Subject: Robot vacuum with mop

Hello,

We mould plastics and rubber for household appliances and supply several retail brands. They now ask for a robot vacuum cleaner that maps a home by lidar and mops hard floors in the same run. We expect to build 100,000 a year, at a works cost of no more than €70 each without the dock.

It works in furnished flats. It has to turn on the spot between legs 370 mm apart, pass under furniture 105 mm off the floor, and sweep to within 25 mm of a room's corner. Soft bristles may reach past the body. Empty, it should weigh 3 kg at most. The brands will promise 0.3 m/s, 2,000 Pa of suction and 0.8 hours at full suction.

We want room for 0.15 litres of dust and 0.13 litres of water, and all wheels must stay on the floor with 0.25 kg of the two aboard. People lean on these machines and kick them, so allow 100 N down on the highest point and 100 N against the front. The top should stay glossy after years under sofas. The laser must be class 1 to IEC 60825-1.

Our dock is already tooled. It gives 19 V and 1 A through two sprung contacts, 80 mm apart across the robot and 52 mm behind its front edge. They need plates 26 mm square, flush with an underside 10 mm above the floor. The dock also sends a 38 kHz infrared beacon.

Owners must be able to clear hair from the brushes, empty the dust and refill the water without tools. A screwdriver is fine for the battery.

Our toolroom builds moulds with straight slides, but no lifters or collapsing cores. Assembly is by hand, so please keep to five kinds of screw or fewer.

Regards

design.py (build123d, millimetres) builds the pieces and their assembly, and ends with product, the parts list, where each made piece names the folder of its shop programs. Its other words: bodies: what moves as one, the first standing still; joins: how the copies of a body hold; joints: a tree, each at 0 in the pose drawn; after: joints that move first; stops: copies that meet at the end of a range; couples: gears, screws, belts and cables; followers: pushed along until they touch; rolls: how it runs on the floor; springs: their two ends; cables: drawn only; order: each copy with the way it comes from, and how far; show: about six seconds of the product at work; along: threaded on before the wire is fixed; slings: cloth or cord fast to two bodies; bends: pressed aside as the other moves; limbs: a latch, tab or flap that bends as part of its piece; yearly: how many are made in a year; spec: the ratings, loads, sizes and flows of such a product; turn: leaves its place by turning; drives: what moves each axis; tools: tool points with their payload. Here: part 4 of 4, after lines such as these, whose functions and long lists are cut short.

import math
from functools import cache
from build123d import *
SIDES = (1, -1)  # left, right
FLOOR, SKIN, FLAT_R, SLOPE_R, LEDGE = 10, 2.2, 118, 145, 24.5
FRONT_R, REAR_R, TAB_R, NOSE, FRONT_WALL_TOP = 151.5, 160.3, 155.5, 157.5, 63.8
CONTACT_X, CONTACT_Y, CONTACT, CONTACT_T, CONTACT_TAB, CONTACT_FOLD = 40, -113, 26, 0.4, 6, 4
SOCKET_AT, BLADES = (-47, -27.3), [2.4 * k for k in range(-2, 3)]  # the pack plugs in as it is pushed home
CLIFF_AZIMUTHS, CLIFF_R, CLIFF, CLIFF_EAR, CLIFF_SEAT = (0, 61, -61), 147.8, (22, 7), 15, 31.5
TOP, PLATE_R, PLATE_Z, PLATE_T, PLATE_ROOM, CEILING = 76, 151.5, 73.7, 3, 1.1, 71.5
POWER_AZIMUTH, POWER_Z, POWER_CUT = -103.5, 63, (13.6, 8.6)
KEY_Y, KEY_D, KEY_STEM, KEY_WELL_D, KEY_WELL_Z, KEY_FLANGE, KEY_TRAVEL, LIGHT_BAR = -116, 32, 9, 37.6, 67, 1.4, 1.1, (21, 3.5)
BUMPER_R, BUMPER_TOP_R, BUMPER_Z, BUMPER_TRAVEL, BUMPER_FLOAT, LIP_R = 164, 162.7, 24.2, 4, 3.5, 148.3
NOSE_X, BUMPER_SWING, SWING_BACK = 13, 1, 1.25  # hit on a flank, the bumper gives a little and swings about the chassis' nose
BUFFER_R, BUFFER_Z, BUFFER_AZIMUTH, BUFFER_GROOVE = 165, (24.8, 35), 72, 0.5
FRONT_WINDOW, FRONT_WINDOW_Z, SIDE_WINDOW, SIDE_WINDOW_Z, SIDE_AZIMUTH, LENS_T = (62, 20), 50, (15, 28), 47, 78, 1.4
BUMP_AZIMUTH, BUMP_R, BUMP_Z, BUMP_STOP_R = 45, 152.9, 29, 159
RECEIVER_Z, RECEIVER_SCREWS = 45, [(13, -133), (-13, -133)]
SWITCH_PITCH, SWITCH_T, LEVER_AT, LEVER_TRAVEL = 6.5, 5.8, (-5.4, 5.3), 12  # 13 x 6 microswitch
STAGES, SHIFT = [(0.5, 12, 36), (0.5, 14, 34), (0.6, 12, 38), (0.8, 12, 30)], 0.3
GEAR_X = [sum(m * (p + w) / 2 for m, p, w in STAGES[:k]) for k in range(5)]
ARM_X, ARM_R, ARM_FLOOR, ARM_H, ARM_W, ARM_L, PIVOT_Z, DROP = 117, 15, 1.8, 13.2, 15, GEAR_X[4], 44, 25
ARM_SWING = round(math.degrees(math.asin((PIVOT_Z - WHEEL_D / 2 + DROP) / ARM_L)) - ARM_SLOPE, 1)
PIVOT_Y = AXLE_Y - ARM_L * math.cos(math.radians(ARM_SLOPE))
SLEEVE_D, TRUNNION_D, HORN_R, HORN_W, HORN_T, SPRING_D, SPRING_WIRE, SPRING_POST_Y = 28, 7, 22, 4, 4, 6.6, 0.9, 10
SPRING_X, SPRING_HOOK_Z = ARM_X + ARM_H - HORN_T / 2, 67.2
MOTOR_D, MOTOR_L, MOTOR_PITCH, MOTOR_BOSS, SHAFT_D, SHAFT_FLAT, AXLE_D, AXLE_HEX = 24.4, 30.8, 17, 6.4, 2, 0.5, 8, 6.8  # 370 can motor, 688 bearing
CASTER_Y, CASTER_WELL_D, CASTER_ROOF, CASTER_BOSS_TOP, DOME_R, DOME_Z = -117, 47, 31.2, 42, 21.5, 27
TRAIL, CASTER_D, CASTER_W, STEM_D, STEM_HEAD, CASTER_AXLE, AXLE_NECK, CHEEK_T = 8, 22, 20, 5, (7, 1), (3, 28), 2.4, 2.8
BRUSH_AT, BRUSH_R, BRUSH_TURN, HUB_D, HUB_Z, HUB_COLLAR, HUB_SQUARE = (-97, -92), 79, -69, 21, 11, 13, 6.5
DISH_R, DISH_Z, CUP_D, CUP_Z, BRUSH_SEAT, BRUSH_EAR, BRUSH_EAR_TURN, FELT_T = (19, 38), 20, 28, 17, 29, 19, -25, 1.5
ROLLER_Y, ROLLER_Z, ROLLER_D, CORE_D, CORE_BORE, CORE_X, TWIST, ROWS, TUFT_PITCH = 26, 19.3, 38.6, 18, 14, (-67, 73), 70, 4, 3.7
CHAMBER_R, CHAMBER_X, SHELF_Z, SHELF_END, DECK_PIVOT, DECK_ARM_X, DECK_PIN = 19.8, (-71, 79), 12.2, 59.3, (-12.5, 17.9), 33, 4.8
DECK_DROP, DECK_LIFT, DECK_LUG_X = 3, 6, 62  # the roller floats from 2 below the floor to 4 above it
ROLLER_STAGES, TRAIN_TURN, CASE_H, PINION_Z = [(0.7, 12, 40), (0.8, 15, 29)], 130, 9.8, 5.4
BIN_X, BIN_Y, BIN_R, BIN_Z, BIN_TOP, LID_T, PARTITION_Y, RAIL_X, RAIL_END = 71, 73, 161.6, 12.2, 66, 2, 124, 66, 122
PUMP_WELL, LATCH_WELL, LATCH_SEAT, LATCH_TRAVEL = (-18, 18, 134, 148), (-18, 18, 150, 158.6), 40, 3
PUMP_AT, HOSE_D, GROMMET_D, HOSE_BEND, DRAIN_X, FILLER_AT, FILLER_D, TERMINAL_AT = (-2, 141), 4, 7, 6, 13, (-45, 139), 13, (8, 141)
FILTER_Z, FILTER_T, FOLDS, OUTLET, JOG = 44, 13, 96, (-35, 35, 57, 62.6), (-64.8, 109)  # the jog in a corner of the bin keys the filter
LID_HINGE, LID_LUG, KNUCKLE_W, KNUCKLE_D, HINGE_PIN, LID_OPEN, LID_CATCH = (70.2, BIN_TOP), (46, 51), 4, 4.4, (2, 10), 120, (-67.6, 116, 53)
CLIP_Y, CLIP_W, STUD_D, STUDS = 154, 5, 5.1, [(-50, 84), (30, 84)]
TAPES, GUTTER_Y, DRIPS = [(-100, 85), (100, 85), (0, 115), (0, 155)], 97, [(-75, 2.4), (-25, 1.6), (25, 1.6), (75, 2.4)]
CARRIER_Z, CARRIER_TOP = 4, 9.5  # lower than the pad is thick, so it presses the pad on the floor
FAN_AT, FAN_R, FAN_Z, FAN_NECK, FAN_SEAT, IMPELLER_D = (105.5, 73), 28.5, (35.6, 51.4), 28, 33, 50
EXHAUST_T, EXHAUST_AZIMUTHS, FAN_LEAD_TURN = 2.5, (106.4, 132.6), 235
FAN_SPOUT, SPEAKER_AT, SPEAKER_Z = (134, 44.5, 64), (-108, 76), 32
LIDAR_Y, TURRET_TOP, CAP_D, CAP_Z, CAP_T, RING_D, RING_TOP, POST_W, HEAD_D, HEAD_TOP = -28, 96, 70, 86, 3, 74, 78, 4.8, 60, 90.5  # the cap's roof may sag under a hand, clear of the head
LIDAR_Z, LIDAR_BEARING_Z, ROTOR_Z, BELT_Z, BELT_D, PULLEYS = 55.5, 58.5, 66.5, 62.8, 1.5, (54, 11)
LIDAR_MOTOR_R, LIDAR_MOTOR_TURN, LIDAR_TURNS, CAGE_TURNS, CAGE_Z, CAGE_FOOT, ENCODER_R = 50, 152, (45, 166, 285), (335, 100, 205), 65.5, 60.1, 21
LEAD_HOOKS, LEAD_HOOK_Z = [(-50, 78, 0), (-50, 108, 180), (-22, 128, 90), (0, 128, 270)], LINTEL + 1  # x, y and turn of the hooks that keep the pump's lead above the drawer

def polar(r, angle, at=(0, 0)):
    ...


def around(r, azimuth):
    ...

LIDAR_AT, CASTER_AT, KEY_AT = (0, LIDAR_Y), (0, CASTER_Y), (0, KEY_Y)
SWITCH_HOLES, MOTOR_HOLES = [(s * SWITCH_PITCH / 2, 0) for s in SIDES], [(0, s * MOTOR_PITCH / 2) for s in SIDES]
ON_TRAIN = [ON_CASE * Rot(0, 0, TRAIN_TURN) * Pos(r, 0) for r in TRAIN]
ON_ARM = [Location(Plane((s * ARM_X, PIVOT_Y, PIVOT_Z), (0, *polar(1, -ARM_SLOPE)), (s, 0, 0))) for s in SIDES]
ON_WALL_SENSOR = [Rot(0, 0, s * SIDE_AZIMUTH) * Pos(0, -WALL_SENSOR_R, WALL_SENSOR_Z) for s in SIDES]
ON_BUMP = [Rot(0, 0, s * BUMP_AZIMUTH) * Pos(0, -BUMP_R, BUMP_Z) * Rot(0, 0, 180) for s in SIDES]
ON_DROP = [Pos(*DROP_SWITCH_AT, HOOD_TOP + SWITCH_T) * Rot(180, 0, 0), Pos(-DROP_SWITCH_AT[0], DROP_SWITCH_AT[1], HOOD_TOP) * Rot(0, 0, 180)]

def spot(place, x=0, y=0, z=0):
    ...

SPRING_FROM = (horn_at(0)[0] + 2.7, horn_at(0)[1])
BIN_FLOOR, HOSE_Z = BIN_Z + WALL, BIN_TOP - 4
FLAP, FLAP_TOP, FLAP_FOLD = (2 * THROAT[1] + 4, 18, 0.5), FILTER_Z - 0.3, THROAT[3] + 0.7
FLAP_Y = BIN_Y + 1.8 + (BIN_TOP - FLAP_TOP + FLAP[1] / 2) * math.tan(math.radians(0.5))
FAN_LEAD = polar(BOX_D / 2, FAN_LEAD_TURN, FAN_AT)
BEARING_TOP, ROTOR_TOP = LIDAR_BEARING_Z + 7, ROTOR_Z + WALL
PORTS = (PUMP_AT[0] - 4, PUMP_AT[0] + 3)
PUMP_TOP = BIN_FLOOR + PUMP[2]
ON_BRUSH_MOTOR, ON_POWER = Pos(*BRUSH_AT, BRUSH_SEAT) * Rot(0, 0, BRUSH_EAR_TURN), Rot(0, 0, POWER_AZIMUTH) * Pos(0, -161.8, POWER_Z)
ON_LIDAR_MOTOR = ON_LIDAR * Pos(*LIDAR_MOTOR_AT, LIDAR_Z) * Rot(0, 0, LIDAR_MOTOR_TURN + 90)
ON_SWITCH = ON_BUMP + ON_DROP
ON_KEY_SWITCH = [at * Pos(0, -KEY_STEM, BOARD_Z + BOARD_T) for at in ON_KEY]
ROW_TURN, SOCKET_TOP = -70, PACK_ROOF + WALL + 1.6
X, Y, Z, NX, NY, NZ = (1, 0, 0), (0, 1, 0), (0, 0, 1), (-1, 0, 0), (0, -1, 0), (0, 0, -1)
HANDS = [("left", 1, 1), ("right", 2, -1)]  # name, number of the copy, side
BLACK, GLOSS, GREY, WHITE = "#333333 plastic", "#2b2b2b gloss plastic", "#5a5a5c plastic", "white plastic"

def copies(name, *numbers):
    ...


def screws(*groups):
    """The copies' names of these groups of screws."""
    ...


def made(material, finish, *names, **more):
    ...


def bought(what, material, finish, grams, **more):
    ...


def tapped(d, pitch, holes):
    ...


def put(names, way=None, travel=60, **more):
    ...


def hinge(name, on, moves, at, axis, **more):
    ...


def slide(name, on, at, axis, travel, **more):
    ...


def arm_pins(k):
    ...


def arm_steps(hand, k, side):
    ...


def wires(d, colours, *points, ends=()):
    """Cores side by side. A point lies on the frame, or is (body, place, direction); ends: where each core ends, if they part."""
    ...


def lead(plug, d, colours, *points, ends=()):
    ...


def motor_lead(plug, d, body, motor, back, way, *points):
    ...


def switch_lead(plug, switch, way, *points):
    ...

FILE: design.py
def sensor_lead(plug, signal, end, *points):
    """Two cores for the emitter, two for the receiver."""
    return lead(plug, 0.7, f"red black orange {signal}", *points, ("frame", end, NZ))


WHEEL_MOTOR = "brushed DC motor 370, 12 V 6 W, 6000 rpm, D shaft, with Hall encoder"
ROLLER_MOTOR, LIDAR_MOTOR = "brushed DC motor 370, 12 V 10 W, 7000 rpm, D shaft", "brushed DC motor 300, 5 V 0.3 W, 2200 rpm, D shaft"
BRUSH_MOTOR, FAN = "spur gear motor 27 mm, 12 V 2 W, 40:1, 180 rpm, square drive", "brushless suction motor 14.4 V 30 W, 21000 rpm, with blower, driver and tacho, cooled by its own air"
MICROSWITCH, KEY_SWITCH = "subminiature microswitch with lever, 13 x 6, 3 A", "gull-wing push button with rubber dome, 6 mm square, 5 high, 1.3 travel, 1.6 N"
COUPLER, SEALED_BEARING = "rotary induction coupler 5 V 1 W with optical data link", "sealed ball bearing 6701-2RS, 12 x 18 x 4"
WHEEL_GEARS = ["Motor pinion", "First gear", "Second gear", "Third gear", "Output gear"]
WHEEL_SHAFTS = ["rotor", "first gear", "second gear", "third gear", "wheel"]
LEVERS = ["left bump lever", "right bump lever", "left drop lever", "right drop lever"]

product = {
    "name": "Lidar robot vacuum with mop",
    "yearly": 100000,
    "pieces": {
        **made("ABS", BLACK, "Chassis", "Upper shell", "Battery hatch", "Bumper", "Bumper rim", "Left arm", "Right arm", "Wheel", "Left hood", "Right hood", "Deck", "Drive cap", "Idle cap",
               "Roller core", "Guard", "Drawer", "Filter frame", "Mop carrier", "Inlet frame", "Fan box", "Fan duct", "Duct lid", "Lidar base", "Lidar rotor"),
        **made("ABS", GLOSS, "Lidar hood"),
        **made("ABS", BLACK, "Tank lid", set=True),
        **made("PC-ABS", BLACK, "Turret cage"),
        **made("ABS", "silver paint", "Key"),
        **made("PC", WHITE, "Light bar"),
        **made("PC", "#141414 gloss plastic", "Front window", "Side window"),  # a black grade that passes infrared
        **made("ABS", "clear", "Bin lid"),  # the clear grade, MABS
        **made("acetal (POM)", WHITE, "First gear", "Third gear", "Roller cluster", "Lidar pulley"),
        **made("PA6", "#e8e0c8 plastic", "Motor pinion", "Second gear", "Output gear", "Roller pinion", "Roller gear"),
        **made("acetal (POM)", BLACK, "Caster fork", "Arm lid", "Gear case", "Gear lid", "Bearing block", "Latch"),
        **made("PA6", GREY, "Caster roller"),
        **made("PA6", BLACK, "Brush hub"),
        **made("TPE", "#555555 rubber", "Tyre"),
        **made("rubber NBR", "#262626 rubber", "Buffer strip", "Scraper", "Flap"),
        **made("TPE", "#55555a rubber", "Blade sleeve"),
        **made("silicone", "grey rubber", "Filler plug", "Hose grommet", "Boot"),
        **made("silicone", "#dfe6e0 rubber", "Board shield"),
        **made("foam", "dark grey foam", "Fan ring", "Boot gasket", "Duct gasket", "Lid gasket", "Filter seal", "Filter foam", "Exhaust foam", "Battery pad", "Plate tape"),  # open cells in the filter and the exhaust, closed in the others
        **made("felt", "#303030 felt", "Felt washer"),
        **made("fabric", "#14609e fabric", "Mop pad"),  # microfibre
        **made("brass C260", "#4a4a4a nickel", "Charging pad", set=True),
        **made("mild steel S235", "zinc steel", "Counterweight"),
        **made("stainless spring steel 301", "stainless steel", "Bumper spring", flexible=True),
        **made("stainless steel 304", "stainless steel", "Wheel spring", "Latch spring", "Caster stem", "Caster axle"),
        **made("FR4", "green", "Main board"),
        "Top plate": bought("toughened glass 3 mm, cut to a disc of 303 with two holes, black on its back", "glass", GLOSS, 500),
        "Battery": bought("lithium-ion pack, 4 x 18650 in series, 14.4 V 2600 mAh, 10 A, with protection board and thermistor", "lithium cell", "blue plastic", 200),  # one piece with its wrap and its end cap
        "Battery socket": bought("5-pole battery blade connector, 7 A a pole", "brass", BLACK, 1),  # brass blades in a nylon body
        "Wheel motor": bought(WHEEL_MOTOR, "steel", "zinc steel", 53, threads=tapped(3, 0.5, MOTOR_HOLES)), "Wheel rotor": bought(WHEEL_MOTOR, "steel", "steel", 3),
        "Roller motor": bought(ROLLER_MOTOR, "steel", "zinc steel", 53, threads=tapped(3, 0.5, MOTOR_HOLES)), "Roller rotor": bought(ROLLER_MOTOR, "steel", "steel", 1),
        "Lidar motor": bought(LIDAR_MOTOR, "steel", "zinc steel", 21, threads=tapped(2, 0.4, [(0, 8), (0, -8)])), "Lidar motor rotor": bought(LIDAR_MOTOR, "steel", "steel", 0.5),
        "Brush motor": bought(BRUSH_MOTOR, "steel", "zinc steel", 48), "Brush shaft": bought(BRUSH_MOTOR, "pom", BLACK, 3),
        "Fan": bought(FAN, "pbt", BLACK, 85), "Impeller": bought(FAN, "pbt", GREY, 20),
        "Pump": bought("micro peristaltic water pump 5 V 0.6 W, 5 ml a minute", "pom", WHITE, 14),  # shut at rest, so the tank can't siphon; its roller turns inside
        "Suction hose": bought("silicone hose 2 x 4", "silicone", "clear", 1, flexible=True), "Drip hose": bought("silicone hose 2 x 4, short", "silicone", "clear", 0.7, flexible=True),
        "Pump terminal": bought("2-pole contact pad block, 1 A", "pbt", "gold", 0.5), "Pump contacts": bought("2-pole spring contact block, 1 A", "pbt", BLACK, 0.3, flexible=True),  # only its two leaves bend
        "Microswitch": bought(MICROSWITCH, "pbt", BLACK, 0.5), "Switch lever": bought(MICROSWITCH, "stainless steel 301", "stainless steel", 0.1),
        "Key switch": bought(KEY_SWITCH, "pa6", BLACK, 0.25), "Key button": bought(KEY_SWITCH, "pom", GREY, 0.03),
        "Power switch": bought("snap-in rocker switch 15 x 10.5, 3 A 250 V, 6 A 125 V", "pa6", BLACK, 2),  # drawn with its rocker as one piece
        "Cliff sensor": bought("infrared cliff sensor, emitter 50 mA and phototransistor in a holder, 4 leads", "PC", "#3c3c3c plastic", 2),
        "Wall sensor": bought("infrared wall sensor, emitter 50 mA and phototransistor in a holder, 4 leads", "PC", BLACK, 4), "Dock receiver": bought("infrared receiver module 3.3 V, 38 kHz, three eyes with an output each", "PC", BLACK, 6),
        "Speaker": bought("speaker 28 mm, 8 ohm 2 W", "steel", BLACK, 7),
        "Rangefinder": bought("laser triangulation rangefinder core 5 V 0.8 W, 8 m, class 1", "PC", "#151515 plastic", 22),
        "Fixed coil": bought(COUPLER, "ferrite", "copper", 5), "Turning coil": bought(COUPLER, "ferrite", "copper", 5),
        "Interrupter": bought("slotted photo-interrupter 5 V, open collector", "PC", BLACK, 0.3),
        "Lidar belt": bought("round drive belt of soft rubber, 1.5 mm, endless, 200 long", "rubber", "black rubber", 0.4, flexible=True),  # stretched by 6 %, it pulls 0.5 N a strand
        "Brush tuft": bought("bundle of nylon bristles 0.2, 70 long", "nylon", "#26262c plastic", 0.3, flexible=True),
        "Bristle row": bought("tufted nylon brush strip with a dovetail foot, 9 high, 140 long", "nylon", "#26262c plastic", 2, flexible=True),
        "Pleated filter": bought("pleated filter element E11, 126 x 41 x 8, 0.03 m2", "paper", "white", 6), "Filter mesh": bought("nylon filter mesh, 126 x 41", "nylon", "grey", 0.6),
        "Pad hem": bought("microfibre binding tape, folded over the edge", "fabric", "#14609e fabric", 2, flexible=True),
        "Hook tape": bought("self-adhesive hook tape with sew-on loop tape, 40 x 12", "nylon", "black fabric", 0.4),
        "Wheel bearing inner": {"bought": "BEARING 688"}, "Wheel bearing outer": {"bought": "BEARING 688"},
        "Roller bearing inner": {"bought": "BEARING 685"}, "Roller bearing outer": {"bought": "BEARING 685"},
        "Drive bearing inner": bought(SEALED_BEARING, "steel", "steel", 1.2), "Drive bearing outer": bought(SEALED_BEARING, "steel", "steel", 1.9),
        "Lidar bearing inner": {"bought": "BEARING 6804"}, "Lidar bearing outer": {"bought": "BEARING 6804"},
        "Gear pin": {"bought": "ISO2338 2x16"}, "Third pin": {"bought": "ISO2338 3x20"}, "Cluster pin": {"bought": "ISO2338 3x12"}, "Stem clip": {"bought": "DIN6799 4"},
        "Hinge pin": bought("knurled hinge pin 2 x 10, stainless, straight knurl on one half", "stainless steel 304", "stainless steel", 0.25),  # its knurl, which bites into the drawer's lug, is drawn plain
        "Washer": bought("large washer DIN 9021, 3.7 x 11 x 0.8", "steel", "zinc steel", 0.5),
        "Small screw": {"bought": "TAPPING 2.2x6.5", "finish": "blackened steel"}, "Large screw": {"bought": "TAPPING 2.9x9.5", "finish": "blackened steel"},
        "Motor screw": {"bought": "ISO7045 M3x5"}, "Lidar motor screw": {"bought": "ISO7045 M2x4"}},
    "bodies": {
        "frame": ["Chassis-1"],
        **{name: members for hand, k, _ in HANDS for name, members in {
            f"{hand} arm": [f"{hand.title()} arm-1", f"Arm lid-{k}", f"Wheel motor-{k}", f"Wheel bearing outer-{k}", *arm_pins(k), *copies("Motor screw", 2 * k - 1, 2 * k), *screws(f"{hand} arm")],
            f"{hand} rotor": [f"Wheel rotor-{k}", f"Motor pinion-{k}"],
            **{f"{hand} {gear.lower()}": [f"{gear}-{k}"] for gear in WHEEL_GEARS[1:4]},
            f"{hand} wheel": [f"Output gear-{k}", f"Wheel-{k}", f"Tyre-{k}", f"Wheel bearing inner-{k}", *screws(f"{hand} wheel")]}.items()},
        "caster": ["Caster fork-1", "Caster stem-1", "Stem clip-1", "Caster axle-1"], "caster roller": ["Caster roller-1"],
        "side brush": ["Brush shaft-1", "Brush hub-1", *copies("Brush tuft", 1, 2, 3)],
        "deck": ["Deck-1", "Gear case-1", "Gear lid-1", "Roller motor-1", "Cluster pin-1", "Bearing block-1", "Roller bearing outer-1", "Drive bearing outer-1", "Guard-1", "Scraper-1", *copies("Motor screw", 5, 6), *screws("gear case", "gear lid")],
        "roller": ["Roller core-1", "Roller gear-1", "Drive cap-1", "Idle cap-1", "Roller bearing inner-1", "Drive bearing inner-1", "Blade sleeve-1", *copies("Bristle row", 1, 2, 3, 4)],
        "roller cluster": ["Roller cluster-1"], "roller rotor": ["Roller rotor-1", "Roller pinion-1"],
        "lidar": ["Lidar rotor-1", "Lidar bearing inner-1", "Rangefinder-1", "Lidar hood-1", "Turning coil-1", *screws("rangefinder")], "lidar motor": ["Lidar motor rotor-1", "Lidar pulley-1"],
        "fan": ["Impeller-1"],
        "bumper": ["Bumper-1", "Bumper rim-1", "Buffer strip-1", "Front window-1", *copies("Side window", 1, 2), *screws("rim")],
        **{lever: [f"Switch lever-{k + 1}"] for k, lever in enumerate(LEVERS)},
        "start key": ["Key-1"], "home key": ["Key-2"], "start button": ["Key button-1"], "home button": ["Key button-2"],
        "drawer": ["Drawer-1", "Tank lid-1", "Filler plug-1", "Latch spring-1", "Flap-1", "Filter frame-1", "Filter seal-1", "Filter mesh-1", "Filter foam-1", "Pleated filter-1", "Pump-1", "Suction hose-1", "Hose grommet-1", "Drip hose-1",
                   "Pump terminal-1", "Mop carrier-1", "Mop pad-1", "Pad hem-1", *copies("Hook tape", 1, 2, 3, 4), *copies("Hinge pin", 1, 2)],
        "latch": ["Latch-1"], "bin lid": ["Bin lid-1", "Lid gasket-1"]},
    "joins": [
        *[[tape, piece, "glue"] for tape in copies("Plate tape", 1, 2, 3, 4) for piece in ("Upper shell-1", "Top plate-1")],
        ["Power switch-1", "Upper shell-1", "snap"], ["Pump contacts-1", "Upper shell-1", "glue"], ["Light bar-1", "Upper shell-1", "glue"],
        *[[pad, "Chassis-1", "stake"] for pad in copies("Charging pad", 1, 2)],  # two tabs folded over
        ["Battery socket-1", "Chassis-1", "glue"], ["Speaker-1", "Chassis-1", "glue"], ["Battery pad-1", "Chassis-1", "glue"], ["Felt washer-1", "Chassis-1", "glue"],
        *[[piece, "Bumper-1", "glue"] for piece in ("Buffer strip-1", "Front window-1", "Side window-1", "Side window-2")],
        *[join for hand, k, _ in HANDS for join in (
            *[[pin, f"{hand.title()} arm-1", "press"] for pin in (*arm_pins(k), f"Wheel bearing outer-{k}")],
            [f"Motor pinion-{k}", f"Wheel rotor-{k}", "press"], [f"Tyre-{k}", f"Wheel-{k}", "overmould"],
            [f"Microswitch-{k}", "Chassis-1", "glue"], [f"Microswitch-{k + 2}", f"{hand.title()} hood-1", "glue"], [f"Key switch-{k}", "Main board-1", "solder"])],
        ["Caster stem-1", "Caster fork-1", "press"], ["Caster axle-1", "Caster fork-1", "snap"], ["Stem clip-1", "Caster stem-1", "snap"],
        ["Brush hub-1", "Brush shaft-1", "snap"], *[["Brush hub-1", tuft, "overmould"] for tuft in copies("Brush tuft", 1, 2, 3)],
        ["Cluster pin-1", "Gear case-1", "press"], ["Roller pinion-1", "Roller rotor-1", "press"], ["Drive cap-1", "Roller core-1", "glue"], ["Idle cap-1", "Roller core-1", "glue"],
        ["Roller bearing inner-1", "Idle cap-1", "press"], ["Roller bearing outer-1", "Bearing block-1", "press"],
        ["Drive bearing outer-1", "Gear case-1", "press"], ["Roller gear-1", "Drive bearing inner-1", "press"],
        ["Blade sleeve-1", "Roller core-1", "overmould"], *[[strip, "Blade sleeve-1", "glue"] for strip in copies("Bristle row", 1, 2, 3, 4)],
        ["Guard-1", "Deck-1", "snap"], ["Scraper-1", "Guard-1", "glue"], ["Boot-1", "Inlet frame-1", "press"], ["Boot gasket-1", "Inlet frame-1", "glue"],
        ["Tank lid-1", "Drawer-1", "weld"], ["Lid gasket-1", "Bin lid-1", "glue"], ["Filter seal-1", "Filter frame-1", "glue"], ["Pleated filter-1", "Filter frame-1", "glue"], ["Hose grommet-1", "Suction hose-1", "press"], ["Filler plug-1", "Tank lid-1", "press"], ["Flap-1", "Drawer-1", "glue"], ["Pump-1", "Drawer-1", "glue"],
        ["Suction hose-1", "Pump-1", "press"], ["Drip hose-1", "Pump-1", "press"], ["Pump terminal-1", "Tank lid-1", "glue"], ["Mop carrier-1", "Drawer-1", "snap"],
        *[join for tape in copies("Hook tape", 1, 2, 3, 4) for join in ([tape, "Mop carrier-1", "glue"], [tape, "Mop pad-1", "sew"])],
        ["Pad hem-1", "Mop pad-1", "sew"], *[[pin, "Drawer-1", "press"] for pin in copies("Hinge pin", 1, 2)],
        ["Duct gasket-1", "Fan duct-1", "glue"], ["Duct lid-1", "Fan duct-1", "glue"], ["Exhaust foam-1", "Fan box-1", "glue"], ["Board shield-1", "Main board-1", "press"],
        ["Lidar bearing outer-1", "Lidar base-1", "press"], ["Lidar rotor-1", "Lidar bearing inner-1", "press"], ["Lidar hood-1", "Lidar rotor-1", "glue"], ["Lidar pulley-1", "Lidar motor rotor-1", "press"],
        ["Fixed coil-1", "Lidar base-1", "glue"], ["Turning coil-1", "Lidar rotor-1", "glue"], ["Interrupter-1", "Lidar base-1", "glue"],
        *[[f"Motor screw-{k + 1}", motor, "glue"] for k, motor in enumerate(copies("Wheel motor", 1, 1, 2, 2) + copies("Roller motor", 1, 1))],  # threadlocker
        *[[screw, "Lidar motor-1", "glue"] for screw in copies("Lidar motor screw", 1, 2)]],
    "joints": [
        *[joint for (hand, k, _), at in zip(HANDS, ON_ARM) for joint in (
            hinge(f"{hand} suspension", "frame", f"{hand} arm", spot(at), NX, range=[0, ARM_SWING], holds_by="load", lifted=True),
            *[hinge(f"{hand} {shaft}", f"{hand} arm", f"{hand} {shaft}", spot(at, x), X) for shaft, x in zip(WHEEL_SHAFTS, GEAR_X)])],
        hinge("caster", "frame", "caster", (*CASTER_AT, CASTER_ROOF), Z), hinge("caster roller", "caster", "caster roller", (0, CASTER_Y + TRAIL, CASTER_D / 2), X),
        hinge("side brush", "frame", "side brush", (*BRUSH_AT, DISH_Z), Z),
        hinge("deck", "frame", "deck", (0, *DECK_PIVOT), X, range=[-DECK_DROP, DECK_LIFT], holds_by="load", lifted=True),  # it rides on its bristles, which its weight bends until the scraper meets the floor
        *[hinge(name, "deck", name, spot(at), X) for name, at in zip(("roller", "roller cluster", "roller rotor"), ON_TRAIN)],
        hinge("lidar", "frame", "lidar", (*LIDAR_AT, BELT_Z), Z), hinge("lidar motor", "frame", "lidar motor", spot(ON_LIDAR_MOTOR), Z),
        hinge("fan", "frame", "fan", (*FAN_AT, FAN_Z[0]), Z),
        {"name": "bumper", "type": "turn-slide", "on": "frame", "moves": "bumper", "at": (0, 1 - NOSE, LEDGE), "axis": Y, "about": Z,  # a hit in front closes both switches, one on a flank the switch on that side
         "range": {"slide": [0, BUMPER_TRAVEL], "turn": [-BUMPER_SWING, BUMPER_SWING]}, "after": {"bumper.slide": SWING_BACK}},
        *[hinge(lever, "frame", lever, spot(at, *LEVER_AT, SWITCH_T / 2), Z if k == 2 else NZ, range=[0, LEVER_TRAVEL]) for k, (lever, at) in enumerate(zip(LEVERS, ON_SWITCH))],
        *[slide(f"{name} {part}", "frame", spot(at), NZ, KEY_TRAVEL) for name, at in zip(("start", "home"), ON_KEY_SWITCH) for part in ("key", "button")],
        slide("drawer", "frame", (0, BIN_Y, BIN_Z), Y, 115, comes_out=True, after={"latch": LATCH_TRAVEL}),
        slide("latch", "drawer", (0, CLIP_Y, LATCH_SEAT), NZ, LATCH_TRAVEL),
        hinge("bin lid", "drawer", "bin lid", (0, *LID_HINGE), X, range=[0, LID_OPEN], holds_by="hand", after={"latch": LATCH_TRAVEL, "drawer": 115, "lid catch": 6})],
    "stops": [
        *[{"joint": f"{hand} suspension", "at": at, "between": [f"{hand.title()} arm-1", f"{hand.title()} hood-1"]} for hand, _, _ in HANDS for at in (0, ARM_SWING)],
        {"joint": "deck", "at": -DECK_DROP, "between": ["Deck-1", "Chassis-1"]}, {"joint": "deck", "at": DECK_LIFT, "between": ["Deck-1", "Upper shell-1"]},
        {"joint": "bumper.slide", "at": 0, "between": ["Bumper rim-1", "Chassis-1"]}, {"joint": "bumper.slide", "at": BUMPER_TRAVEL, "between": ["Bumper-1", "Chassis-1"]},
        *[{"joint": f"{name} key", "at": at, "between": [f"Key-{k}", stop]} for k, name in ((1, "start"), (2, "home")) for at, stop in ((0, "Top plate-1"), (KEY_TRAVEL, f"Key switch-{k}"))],
        {"joint": "drawer", "at": 0, "between": ["Drawer-1", "Chassis-1"]}, *[{"joint": "bin lid", "at": at, "between": ["Bin lid-1", "Drawer-1"]} for at in (0, LID_OPEN)],
        {"joint": "latch", "at": 0, "between": ["Latch-1", "Tank lid-1"]}, {"joint": "latch", "at": LATCH_TRAVEL, "between": ["Latch-1", "Drawer-1"]}],
    "couples": [
        *[{"follows": f"{hand} {WHEEL_SHAFTS[i]}", "drive": f"{hand} {WHEEL_SHAFTS[i + 1]}", "ratio": -STAGES[i][2] / STAGES[i][1], "between": [f"{WHEEL_GEARS[i]}-{k}", f"{WHEEL_GEARS[i + 1]}-{k}"]} for hand, k, _ in HANDS for i in (3, 2, 1, 0)],
        {"follows": "roller cluster", "drive": "roller", "ratio": -ROLLER_STAGES[1][2] / ROLLER_STAGES[1][1], "between": ["Roller cluster-1", "Roller gear-1"]},
        {"follows": "roller rotor", "drive": "roller cluster", "ratio": -ROLLER_STAGES[0][2] / ROLLER_STAGES[0][1], "between": ["Roller pinion-1", "Roller cluster-1"]},
        {"follows": "lidar motor", "drive": "lidar", "between": ["Lidar pulley-1", "Lidar rotor-1"], "belt": "Lidar belt-1"}],
    "followers": [
        *[{"joint": lever, "between": [f"Switch lever-{k + 1}", by], "toward": -1} for k, (lever, by) in enumerate(zip(LEVERS, ("Bumper-1", "Bumper-1", "Left arm-1", "Right arm-1")))],
        *[{"joint": f"{name} button", "between": [f"Key button-{k}", f"Key-{k}"], "toward": -1} for k, name in ((1, "start"), (2, "home"))]],
    "drives": [
        *[{"joint": f"{hand} wheel", "by": [f"Wheel motor-{k}", f"Wheel rotor-{k}"], "rated": 0.2, "peak": 0.9, "speed": 510} for hand, k, _ in HANDS],
        {"joint": "roller", "by": ["Roller motor-1", "Roller rotor-1"], "rated": 0.05, "peak": 0.2, "speed": 5400},
        {"joint": "side brush", "by": ["Brush motor-1", "Brush shaft-1"], "rated": 0.04, "peak": 0.15, "speed": 1080},
        {"joint": "lidar", "by": ["Lidar motor-1", "Lidar motor rotor-1"], "rated": 0.003, "peak": 0.008, "speed": 2160},
        {"joint": "fan", "by": ["Fan-1", "Impeller-1"], "rated": 0.01, "peak": 0.02, "speed": 126000}],
    "tools": [{"on": "Drawer-1", "at": (0, PARTITION_Y, 40), "payload_kg": 0.25}],  # water and dust
    "rolls": {"along": NY, "wheels": [["left wheel", "Tyre-1"], ["right wheel", "Tyre-2"], ["caster roller", "Caster roller-1"]]},
    "limbs": [
        {"name": "flap", "of": "Flap-1", "box": [[-40, FLAP_TOP - FLAP_FOLD - FLAP[1] / 2, -1], [40, 15, 2]], "at": [0, FLAP_Y + FLAP[2] / 2, FLAP_FOLD], "axis": X, "range": [0, 60]},
        {"name": "lid catch", "of": "Bin lid-1", "box": [[-BIN_X, JOG[1] + 2, LID_CATCH[2] - 3], [LID_CATCH[0] + 1.1, PARTITION_Y - 2, BIN_TOP - 0.5]], "at": [LID_CATCH[0] - 0.65, LID_CATCH[1], BIN_TOP - 0.5], "axis": Y, "range": [0, 6]}],
    "slings": [["Boot-1", "frame", "deck"]],
    "bends": [*[[spring, "Bumper-1"] for spring in copies("Bumper spring", 1, 2)], ["Boot-1", "Deck-1"], ["Boot gasket-1", "Drawer-1"], ["Pump contacts-1", "Pump terminal-1"]],

    "springs": [
        *[{"copy": f"Wheel spring-{k}", "from": [f"{hand} arm", (side * SPRING_X, *SPRING_FROM)], "to": ["frame", (side * SPRING_X, SPRING_POST_Y, SPRING_FROM[1])]} for hand, k, side in HANDS],
        {"copy": "Latch spring-1", "from": ["drawer", (0, CLIP_Y, BIN_FLOOR)], "to": ["latch", (0, CLIP_Y, LATCH_SEAT + 2)]}],
    # Rails: the pack gives 14.4 V, 10 A at most, through a 10 A fuse and the main transistor, which the power switch turns on, so that the switch cuts every drive.
    # The dock gives 19 V 1 A through the pads to a BQ24650 charger: 0.5 A, then 16.8 V, with the pack's thermistor. It needs no processor, and so wakes a flat pack.
    # A step-down converter gives 5 V 1.5 A from the power switch or from the dock, and a regulator 3.3 V 0.6 A from that. The 12 V motors run on pulses that give 12 V on average.
    # Wheel motors: a DRV8870 bridge each on 14.4 V, limited to 2 A; their Hall encoders on 3.3 V; plugs "left wheel" and "right wheel". Roller: a DRV8870 limited to 2.5 A; plug "roller".
    # Side brush (0.6 A stalled): a low-side switch with a shunt and a resettable fuse; plug "side brush". Fan: 14.4 V 2.1 A with its own driver, speed and tacho lines; plug "fan".
    # All peaks at once, with 0.5 A for the 5 V rail, are 9.7 A. The processor measures the current of each wheel and brush, and stops the drives on a stall, a dropped wheel or a key.
    # Lidar: coupler and interrupter on a switched 5 V, serial data to the navigation module, and the motor on a low-side switch; plug "lidar". The rangefinder is fed across the coupler's air gap.
    # Pump: a low-side switch on 5 V, through the drawer's spring contacts; its winding also tells that the drawer is in; plug "pump", with an empty third pole, so that it fits no other socket. Speaker: an amplifier on 5 V; plug "speaker".
    # Cliff and wall sensors: pulsed emitters on 5 V, receivers on 3.3 V. Dock receiver: 3.3 V, an input for each eye. Bump and drop switches: an input each. Each has a plug of its own.
    # The two leads to the upper shell have loops, so that they are plugged in with the shell held 120 above the chassis.
    "cables": [
        *lead("battery", 1.6, "red red white black black", (-48, -38, 63.5), ("frame", (*SOCKET_AT, SOCKET_TOP), NZ), ends=[(SOCKET_AT[0] + at, SOCKET_AT[1], SOCKET_TOP) for at in BLADES]),
        *lead("lidar", 0.9, "red black white", (43, -43, 59), (36, -31, 49), (14, -28, 46), ("frame", (*LIDAR_AT, LIDAR_Z), Z)),
        *lead("lidar", 0.9, "red yellow black", (46, -42, 59), (42, -26, 51), (30, -24, 48.5), ("frame", (ENCODER_R, LIDAR_Y, LIDAR_Z), Z)),
        *wires(0.8, "red black", ("lidar", (0, LIDAR_Y + 5, ROTOR_TOP - 1), Z), ("lidar", (0, LIDAR_Y + 5, ROTOR_TOP + 5), Z)),
        *motor_lead("lidar", 1, "frame", ON_LIDAR_MOTOR, -14.9, Z, (48, -42, 57), (40, -21, 44), (0, -14, 38), (-26, -8, 33)),
        *[cable for hand, k, s in HANDS for cable in (
            *motor_lead(f"{hand} wheel", 1.3, f"{hand} arm", ON_ARM[k - 1], -MOTOR_L - 2.6, (s, 0, 0), (s * 80, -85, 57), (s * 76, -74, 49), (s * 72, -60, 45)),
            *lead(f"{hand} wheel", 0.8, "orange brown yellow green", (s * 80, -87, 58), (s * 82, -78, 46), (f"{hand} arm", (s * 84.7, PIVOT_Y - 11, PIVOT_Z), Y)),
            *switch_lead(f"{hand} bump", ON_BUMP[k - 1], NZ, (s * 46, -137, 61.5), (s * 68, -125, 57), (s * 92, -112, 59), (*around(148.5, s * BUMP_AZIMUTH), 48)),
            *sensor_lead(f"{hand} cliff", "blue", (*around(CLIFF_R, s * 60), LEDGE + 5), (s * 37, -139, 64), (s * 52, -134, 63.5), (s * 68, -125, 60), (s * 97, -108, 62), (s * 119, -84, 56)),
            *sensor_lead(f"{hand} wall", "green", spot(ON_WALL_SENSOR[k - 1], 0, 2, 19), (s * 75, -116, 64), (s * 101, -101, 65), (s * 123, -77, 66), (s * 134.5, -60, 67), (s * 140, -42, 63.5)),
            *switch_lead(f"{hand} drop", ON_DROP[k - 1], NY, (s * 68, -38, 65), (s * 88, -32, 66.5), (s * 104, -27, 66.5)))],
        *lead("fan", 1.1, "red black blue yellow", (82, -64, 63), (79, -25, 63), (84, 10, 66), (85, 27, 55), (84, 38, 51), (*FAN_LEAD, 52.8), ("frame", (*polar(FAN_R - 4, FAN_LEAD_TURN, FAN_AT), FAN_Z[1] + 0.6), (*polar(-1, FAN_LEAD_TURN), 0))),
        *motor_lead("roller", 1.5, "deck", ON_TRAIN[2], -MOTOR_L - 2.6, X, (78, -52, 60), (68, -26, 52), (38, -12, 47)),
        *lead("power", 1, "red red", (-84, -66, 63), (-87.5, -30, 62), (-87.5, 0, 60), (-85, 32, 50), (-73, 54, 33), (-62, 58, 46), (-80, 50, 63), (-104, 42, 66), (-124, 32, 65),
              ("frame", spot(ON_POWER, 0, 16), (*around(1, POWER_AZIMUTH), 0)), ends=[spot(ON_POWER, s * 2.5, 16) for s in SIDES]),
        *lead("speaker", 1, "white black", (-82, -61, 61), (-88.5, -30, 60), (-89.5, 0, 57), (-89, 35, 55), (-97, 58, 48), ("frame", (SPEAKER_AT[0] + 7, SPEAKER_AT[1] - 11, SPEAKER_Z + 2.4), NZ)),
        *lead("pump", 1, "blue black", (-80, -54, 62), (-85, -30, 61), (-85.5, 0, 58), (-78, 25, 50), (-64, 40, 46), (-62, 18, 56), (-66, 16, 64), (-64, 40, 66), (-52, 62, 69.8),
              *[("frame", (x, y, LEAD_HOOK_Z + 0.6), X if turn % 180 else Y) for x, y, turn in LEAD_HOOKS],
              ("frame", (TERMINAL_AT[0], TERMINAL_AT[1] - 4.5, CEILING - 0.8), Y)),
        *[cable for s, colour in zip(SIDES, ("blue", "black")) for cable in wires(
            1, colour, ("drawer", (TERMINAL_AT[0] + s * 3, TERMINAL_AT[1] + 2.8, BIN_TOP - 2), NZ), ("drawer", (PUMP_AT[0] + 3 + s * 1.5, PUMP_AT[1] + 4.5, PUMP_TOP), NZ))],
        *lead("beacon", 0.8, "red black white yellow green", (12, -140, 62.5), ("frame", (12, -147, RECEIVER_Z + 10), NZ)),
        *sensor_lead("front cliff", "blue", (-5, -CLIFF_R, LEDGE + 5), (-16, -139, 58), (-22.5, -140, 47), (-19, -143, 38), (-10, -146.5, 37)),
        *[cable for s, colour, over in ((1, "red", []), (-1, "black", [(12, -138, 53), (-12, -138, 53)])) for cable in lead(
            "dock", 1.4, colour, (21 + s, -138, 58), *over, (s * 32, -140, 48), (s * 52, -135, 38), (s * 58, -121, 27), ("frame", (s * (CONTACT_X + 11), CONTACT_Y, FLOOR + SKIN + CONTACT_T), NZ))],
        *motor_lead("side brush", 1.1, "frame", ON_BRUSH_MOTOR, 29.5, NZ, (-28, -140, 66), (-48, -136, 66), (-68, -125, 62.5), (-86, -108, 67))],
    "order": [
        put("Chassis-1"), put(copies("Charging pad", 1, 2), NZ), put(["Felt washer-1", "Battery socket-1"], NZ),
        {"group": "caster", "steps": [put("Caster fork-1"), put("Caster stem-1", NZ),
                                     {"group": "caster wheel", "steps": [put("Caster roller-1"), put("Caster axle-1", X)]}, put("@caster wheel", NZ)]},
        put("@caster", NZ), put("Stem clip-1", NY, 8),
        put([*copies("Cliff sensor", 1, 2, 3), *copies("Wall sensor", 1, 2), "Speaker-1"], Z), put(screws("cliff sensors", "wall sensors"), Z),
        put("Dock receiver-1", Z), put(screws("receiver"), Z), *[put([f"Microswitch-{k}", f"Switch lever-{k}"], Z) for k in (1, 2)],
        put(["Brush motor-1", "Brush shaft-1"], Z), put(screws("brush motor"), Z), put(copies("Bumper spring", 1, 2), Z), put(screws("leaf"), Z),
        *[step for hand, k, side in HANDS for step in (arm_steps(hand, k, side), put(f"@{hand} module", Z, 90), put(f"{hand.title()} hood-1", Z), put([f"Microswitch-{k + 2}", f"Switch lever-{k + 2}"], Z))],
        put(screws("hoods"), Z), put(copies("Wheel spring", 1, 2), Z),
        {"group": "roller deck", "steps": [
            put("Deck-1"), put("Boot-1", Y), put("Inlet frame-1", Y), put("Boot gasket-1", Y),
            {"group": "roller", "steps": [
                put("Roller core-1"), put("Blade sleeve-1", in_place="poured"),  # moulded over the core
                *[put(f"Bristle row-{k + 1}", (0, *polar(1, ROW_TURN + 360 * k / ROWS)), 30) for k in range(ROWS)], put("Drive cap-1", X), put("Idle cap-1", NX),
                {"group": "roller end", "steps": [put("Bearing block-1"), put(["Roller bearing outer-1", "Roller bearing inner-1"], X)]}, put("@roller end", NX)]},
            put("@roller", NZ),
            {"group": "roller drive", "steps": [
                put("Gear case-1"), put("Cluster pin-1", X), put(["Drive bearing outer-1", "Drive bearing inner-1"], X), put(["Roller motor-1", "Roller rotor-1"], NX), put(copies("Motor screw", 5, 6), X),
                *[put(f"{name}-1", X) for name in ("Roller gear", "Roller pinion", "Roller cluster", "Gear lid")], put(screws("gear lid"), X)]},
            put("@roller drive", X), put(screws("gear case"), X)]},
        put("@roller deck", Z, 90), put(copies("Counterweight", 1, 2), Z), put(copies("Washer", 1, 2, 3, 4), Z), put(screws("deck", "weights"), Z),
        {"group": "fan box", "steps": [put("Fan box-1"), put(["Exhaust foam-1", "Fan ring-1"], Z)]}, put("@fan box", Z), put(screws("fan box"), NZ),
        {"group": "fan", "steps": [put(["Fan-1", "Impeller-1"]), put("Fan ring-2", Z)]}, put("@fan", Z),
        {"group": "duct", "steps": [put("Fan duct-1"), put("Duct lid-1", Z), put("Duct gasket-1", Y)]}, put("@duct", Z), put(screws("duct"), Z),
        {"group": "lidar", "steps": [
            put("Lidar base-1"), put(["Fixed coil-1", "Interrupter-1"], Z), put(["Lidar bearing outer-1", "Lidar bearing inner-1"], Z),
            put(["Lidar motor-1", "Lidar motor rotor-1"], NZ), put(copies("Lidar motor screw", 1, 2), Z), put("Lidar pulley-1", Z),
            {"group": "head", "steps": [put("Lidar rotor-1"), put("Turning coil-1", Z), put("Rangefinder-1", Z), put(screws("rangefinder"), Z), put("Lidar hood-1", Z)]},
            put("@head", Z), put("Lidar belt-1", in_place="wound")]},
        put("@lidar", Z, 70), put(screws("lidar"), Z),
        {"group": "board", "steps": [put("Main board-1"), *[put([f"Key switch-{k}", f"Key button-{k}"], Z) for k in (1, 2)]]}, put("@board", Z), put(screws("board"), Z), put("Board shield-1", Z),
        {"group": "drawer", "steps": [
            put("Drawer-1"), put("Flap-1", path=[(0, 6, 0), (0, 0, 60)]), put("Pump-1", Z),
            {"group": "suction hose", "steps": [put("Suction hose-1"), put("Hose grommet-1", along="Suction hose-1")]}, put("@suction hose", Z), put("Drip hose-1", Z), put("Latch spring-1", Z), put("Latch-1", Z),
            {"group": "filter", "steps": [put("Filter frame-1"), put("Filter mesh-1", Z), put("Filter foam-1", Z), put("Pleated filter-1", Z), put("Filter seal-1", NZ)]}, put("@filter", Z),
            put("Tank lid-1", Z), put(["Filler plug-1", "Pump terminal-1"], Z), {"group": "bin lid", "steps": [put("Bin lid-1"), put("Lid gasket-1", NZ)]}, put("@bin lid", Z), put("Hinge pin-1", X, 25), put("Hinge pin-2", NX, 25),
            {"group": "mop", "steps": [put("Mop carrier-1"), put(copies("Hook tape", 1, 2, 3, 4), NZ), {"group": "cloth", "steps": [put("Mop pad-1"), put("Pad hem-1", NZ)]}, put("@cloth", NZ)]}, put("@mop", NZ)]},
        put("@drawer", Y, 120),
        {"group": "top", "steps": [
            put("Upper shell-1"), put("Pump contacts-1", NZ), put("Power switch-1", (*around(1, POWER_AZIMUTH), 0)), put("Light bar-1", Z), put(copies("Key", 1, 2), Z), put(copies("Plate tape", 1, 2, 3, 4), Z), put("Top plate-1", Z),
            put("Turret cage-1", NZ), put(screws("cage"), NZ)]},
        put("@top", Z, 80), put(screws("shell"), NZ),
        {"group": "bumper", "steps": [put("Bumper-1"), put("Buffer strip-1", NY), put("Front window-1", Y), *[put(f"Side window-{k}", (*around(-1, side * SIDE_AZIMUTH), 0)) for _, k, side in HANDS]]},
        put("@bumper", NY, 170), put("Bumper rim-1", NZ), put(screws("rim"), NZ),
        put("Battery pad-1", NZ), put("Battery-1", NZ), put("Battery hatch-1", NZ), put(screws("hatch"), NZ),
        {"group": "guard", "steps": [put("Guard-1"), put("Scraper-1", NZ)]}, put("@guard", NZ),
        {"group": "side brush", "steps": [put(copies("Brush tuft", 1, 2, 3)), put("Brush hub-1", Z)]}, put("@side brush", NZ)],  # the hub is moulded over its tufts
    "show": [
        {"move": {"lidar": 720, "fan": 1440}, "seconds": 1},
        {"move": {"roll": 400, "lidar": 2880, "side brush": 1440, "roller": 2160, "fan": 5760}, "seconds": 3, "steady": True},
        {"move": {"bumper.slide": BUMPER_TRAVEL, "lidar": 3240}, "seconds": 0.5},
        {"move": {"bumper.slide": 0, "roll": 200, "lidar": 4320, "side brush": 2160, "roller": 3240, "fan": 8640}, "seconds": 1.5}],
    "spec": {"size": [None, None, TURRET_TOP], "grams": 2700, "volts": 14.4, "watts": 45, "run_hours": 0.8,
             "loads": [{"on": "Turret cage-1", "newtons": 100, "way": NZ, "at": (*LIDAR_AT, TURRET_TOP)}, {"on": "Bumper-1", "newtons": 100, "way": Y, "at": (0, -BUMPER_R, BUFFER_Z[1] + 2)}],  # a hand on the turret, a kick
             "flows": [
                 {"of": "air", "bar": 0.02, "in": (0, ROLLER_Y + 14, 5), "out": (0, 100, FILTER_Z - 4), "open": {"flap": 60}, "bore": 8},
                 {"of": "air", "bar": 0.02, "in": (0, 100, FILTER_Z + FILTER_T + 4), "out": (FAN_SPOUT[0] + 8, sum(FAN_SPOUT[1:]) / 2, sum(FAN_Z) / 2), "bore": 5},
                 {"of": "water", "bar": 0.1, "in": (*FILLER_AT, 40), "out": (PORTS[0], PUMP_AT[1], PUMP_TOP + 3), "bore": 1},
                 {"of": "water", "bar": 0.1, "in": (PORTS[1], PUMP_AT[1], PUMP_TOP + 3), "out": (DRIPS[2][0], GUTTER_Y, CARRIER_Z + 0.9), "bore": 1}]},
}
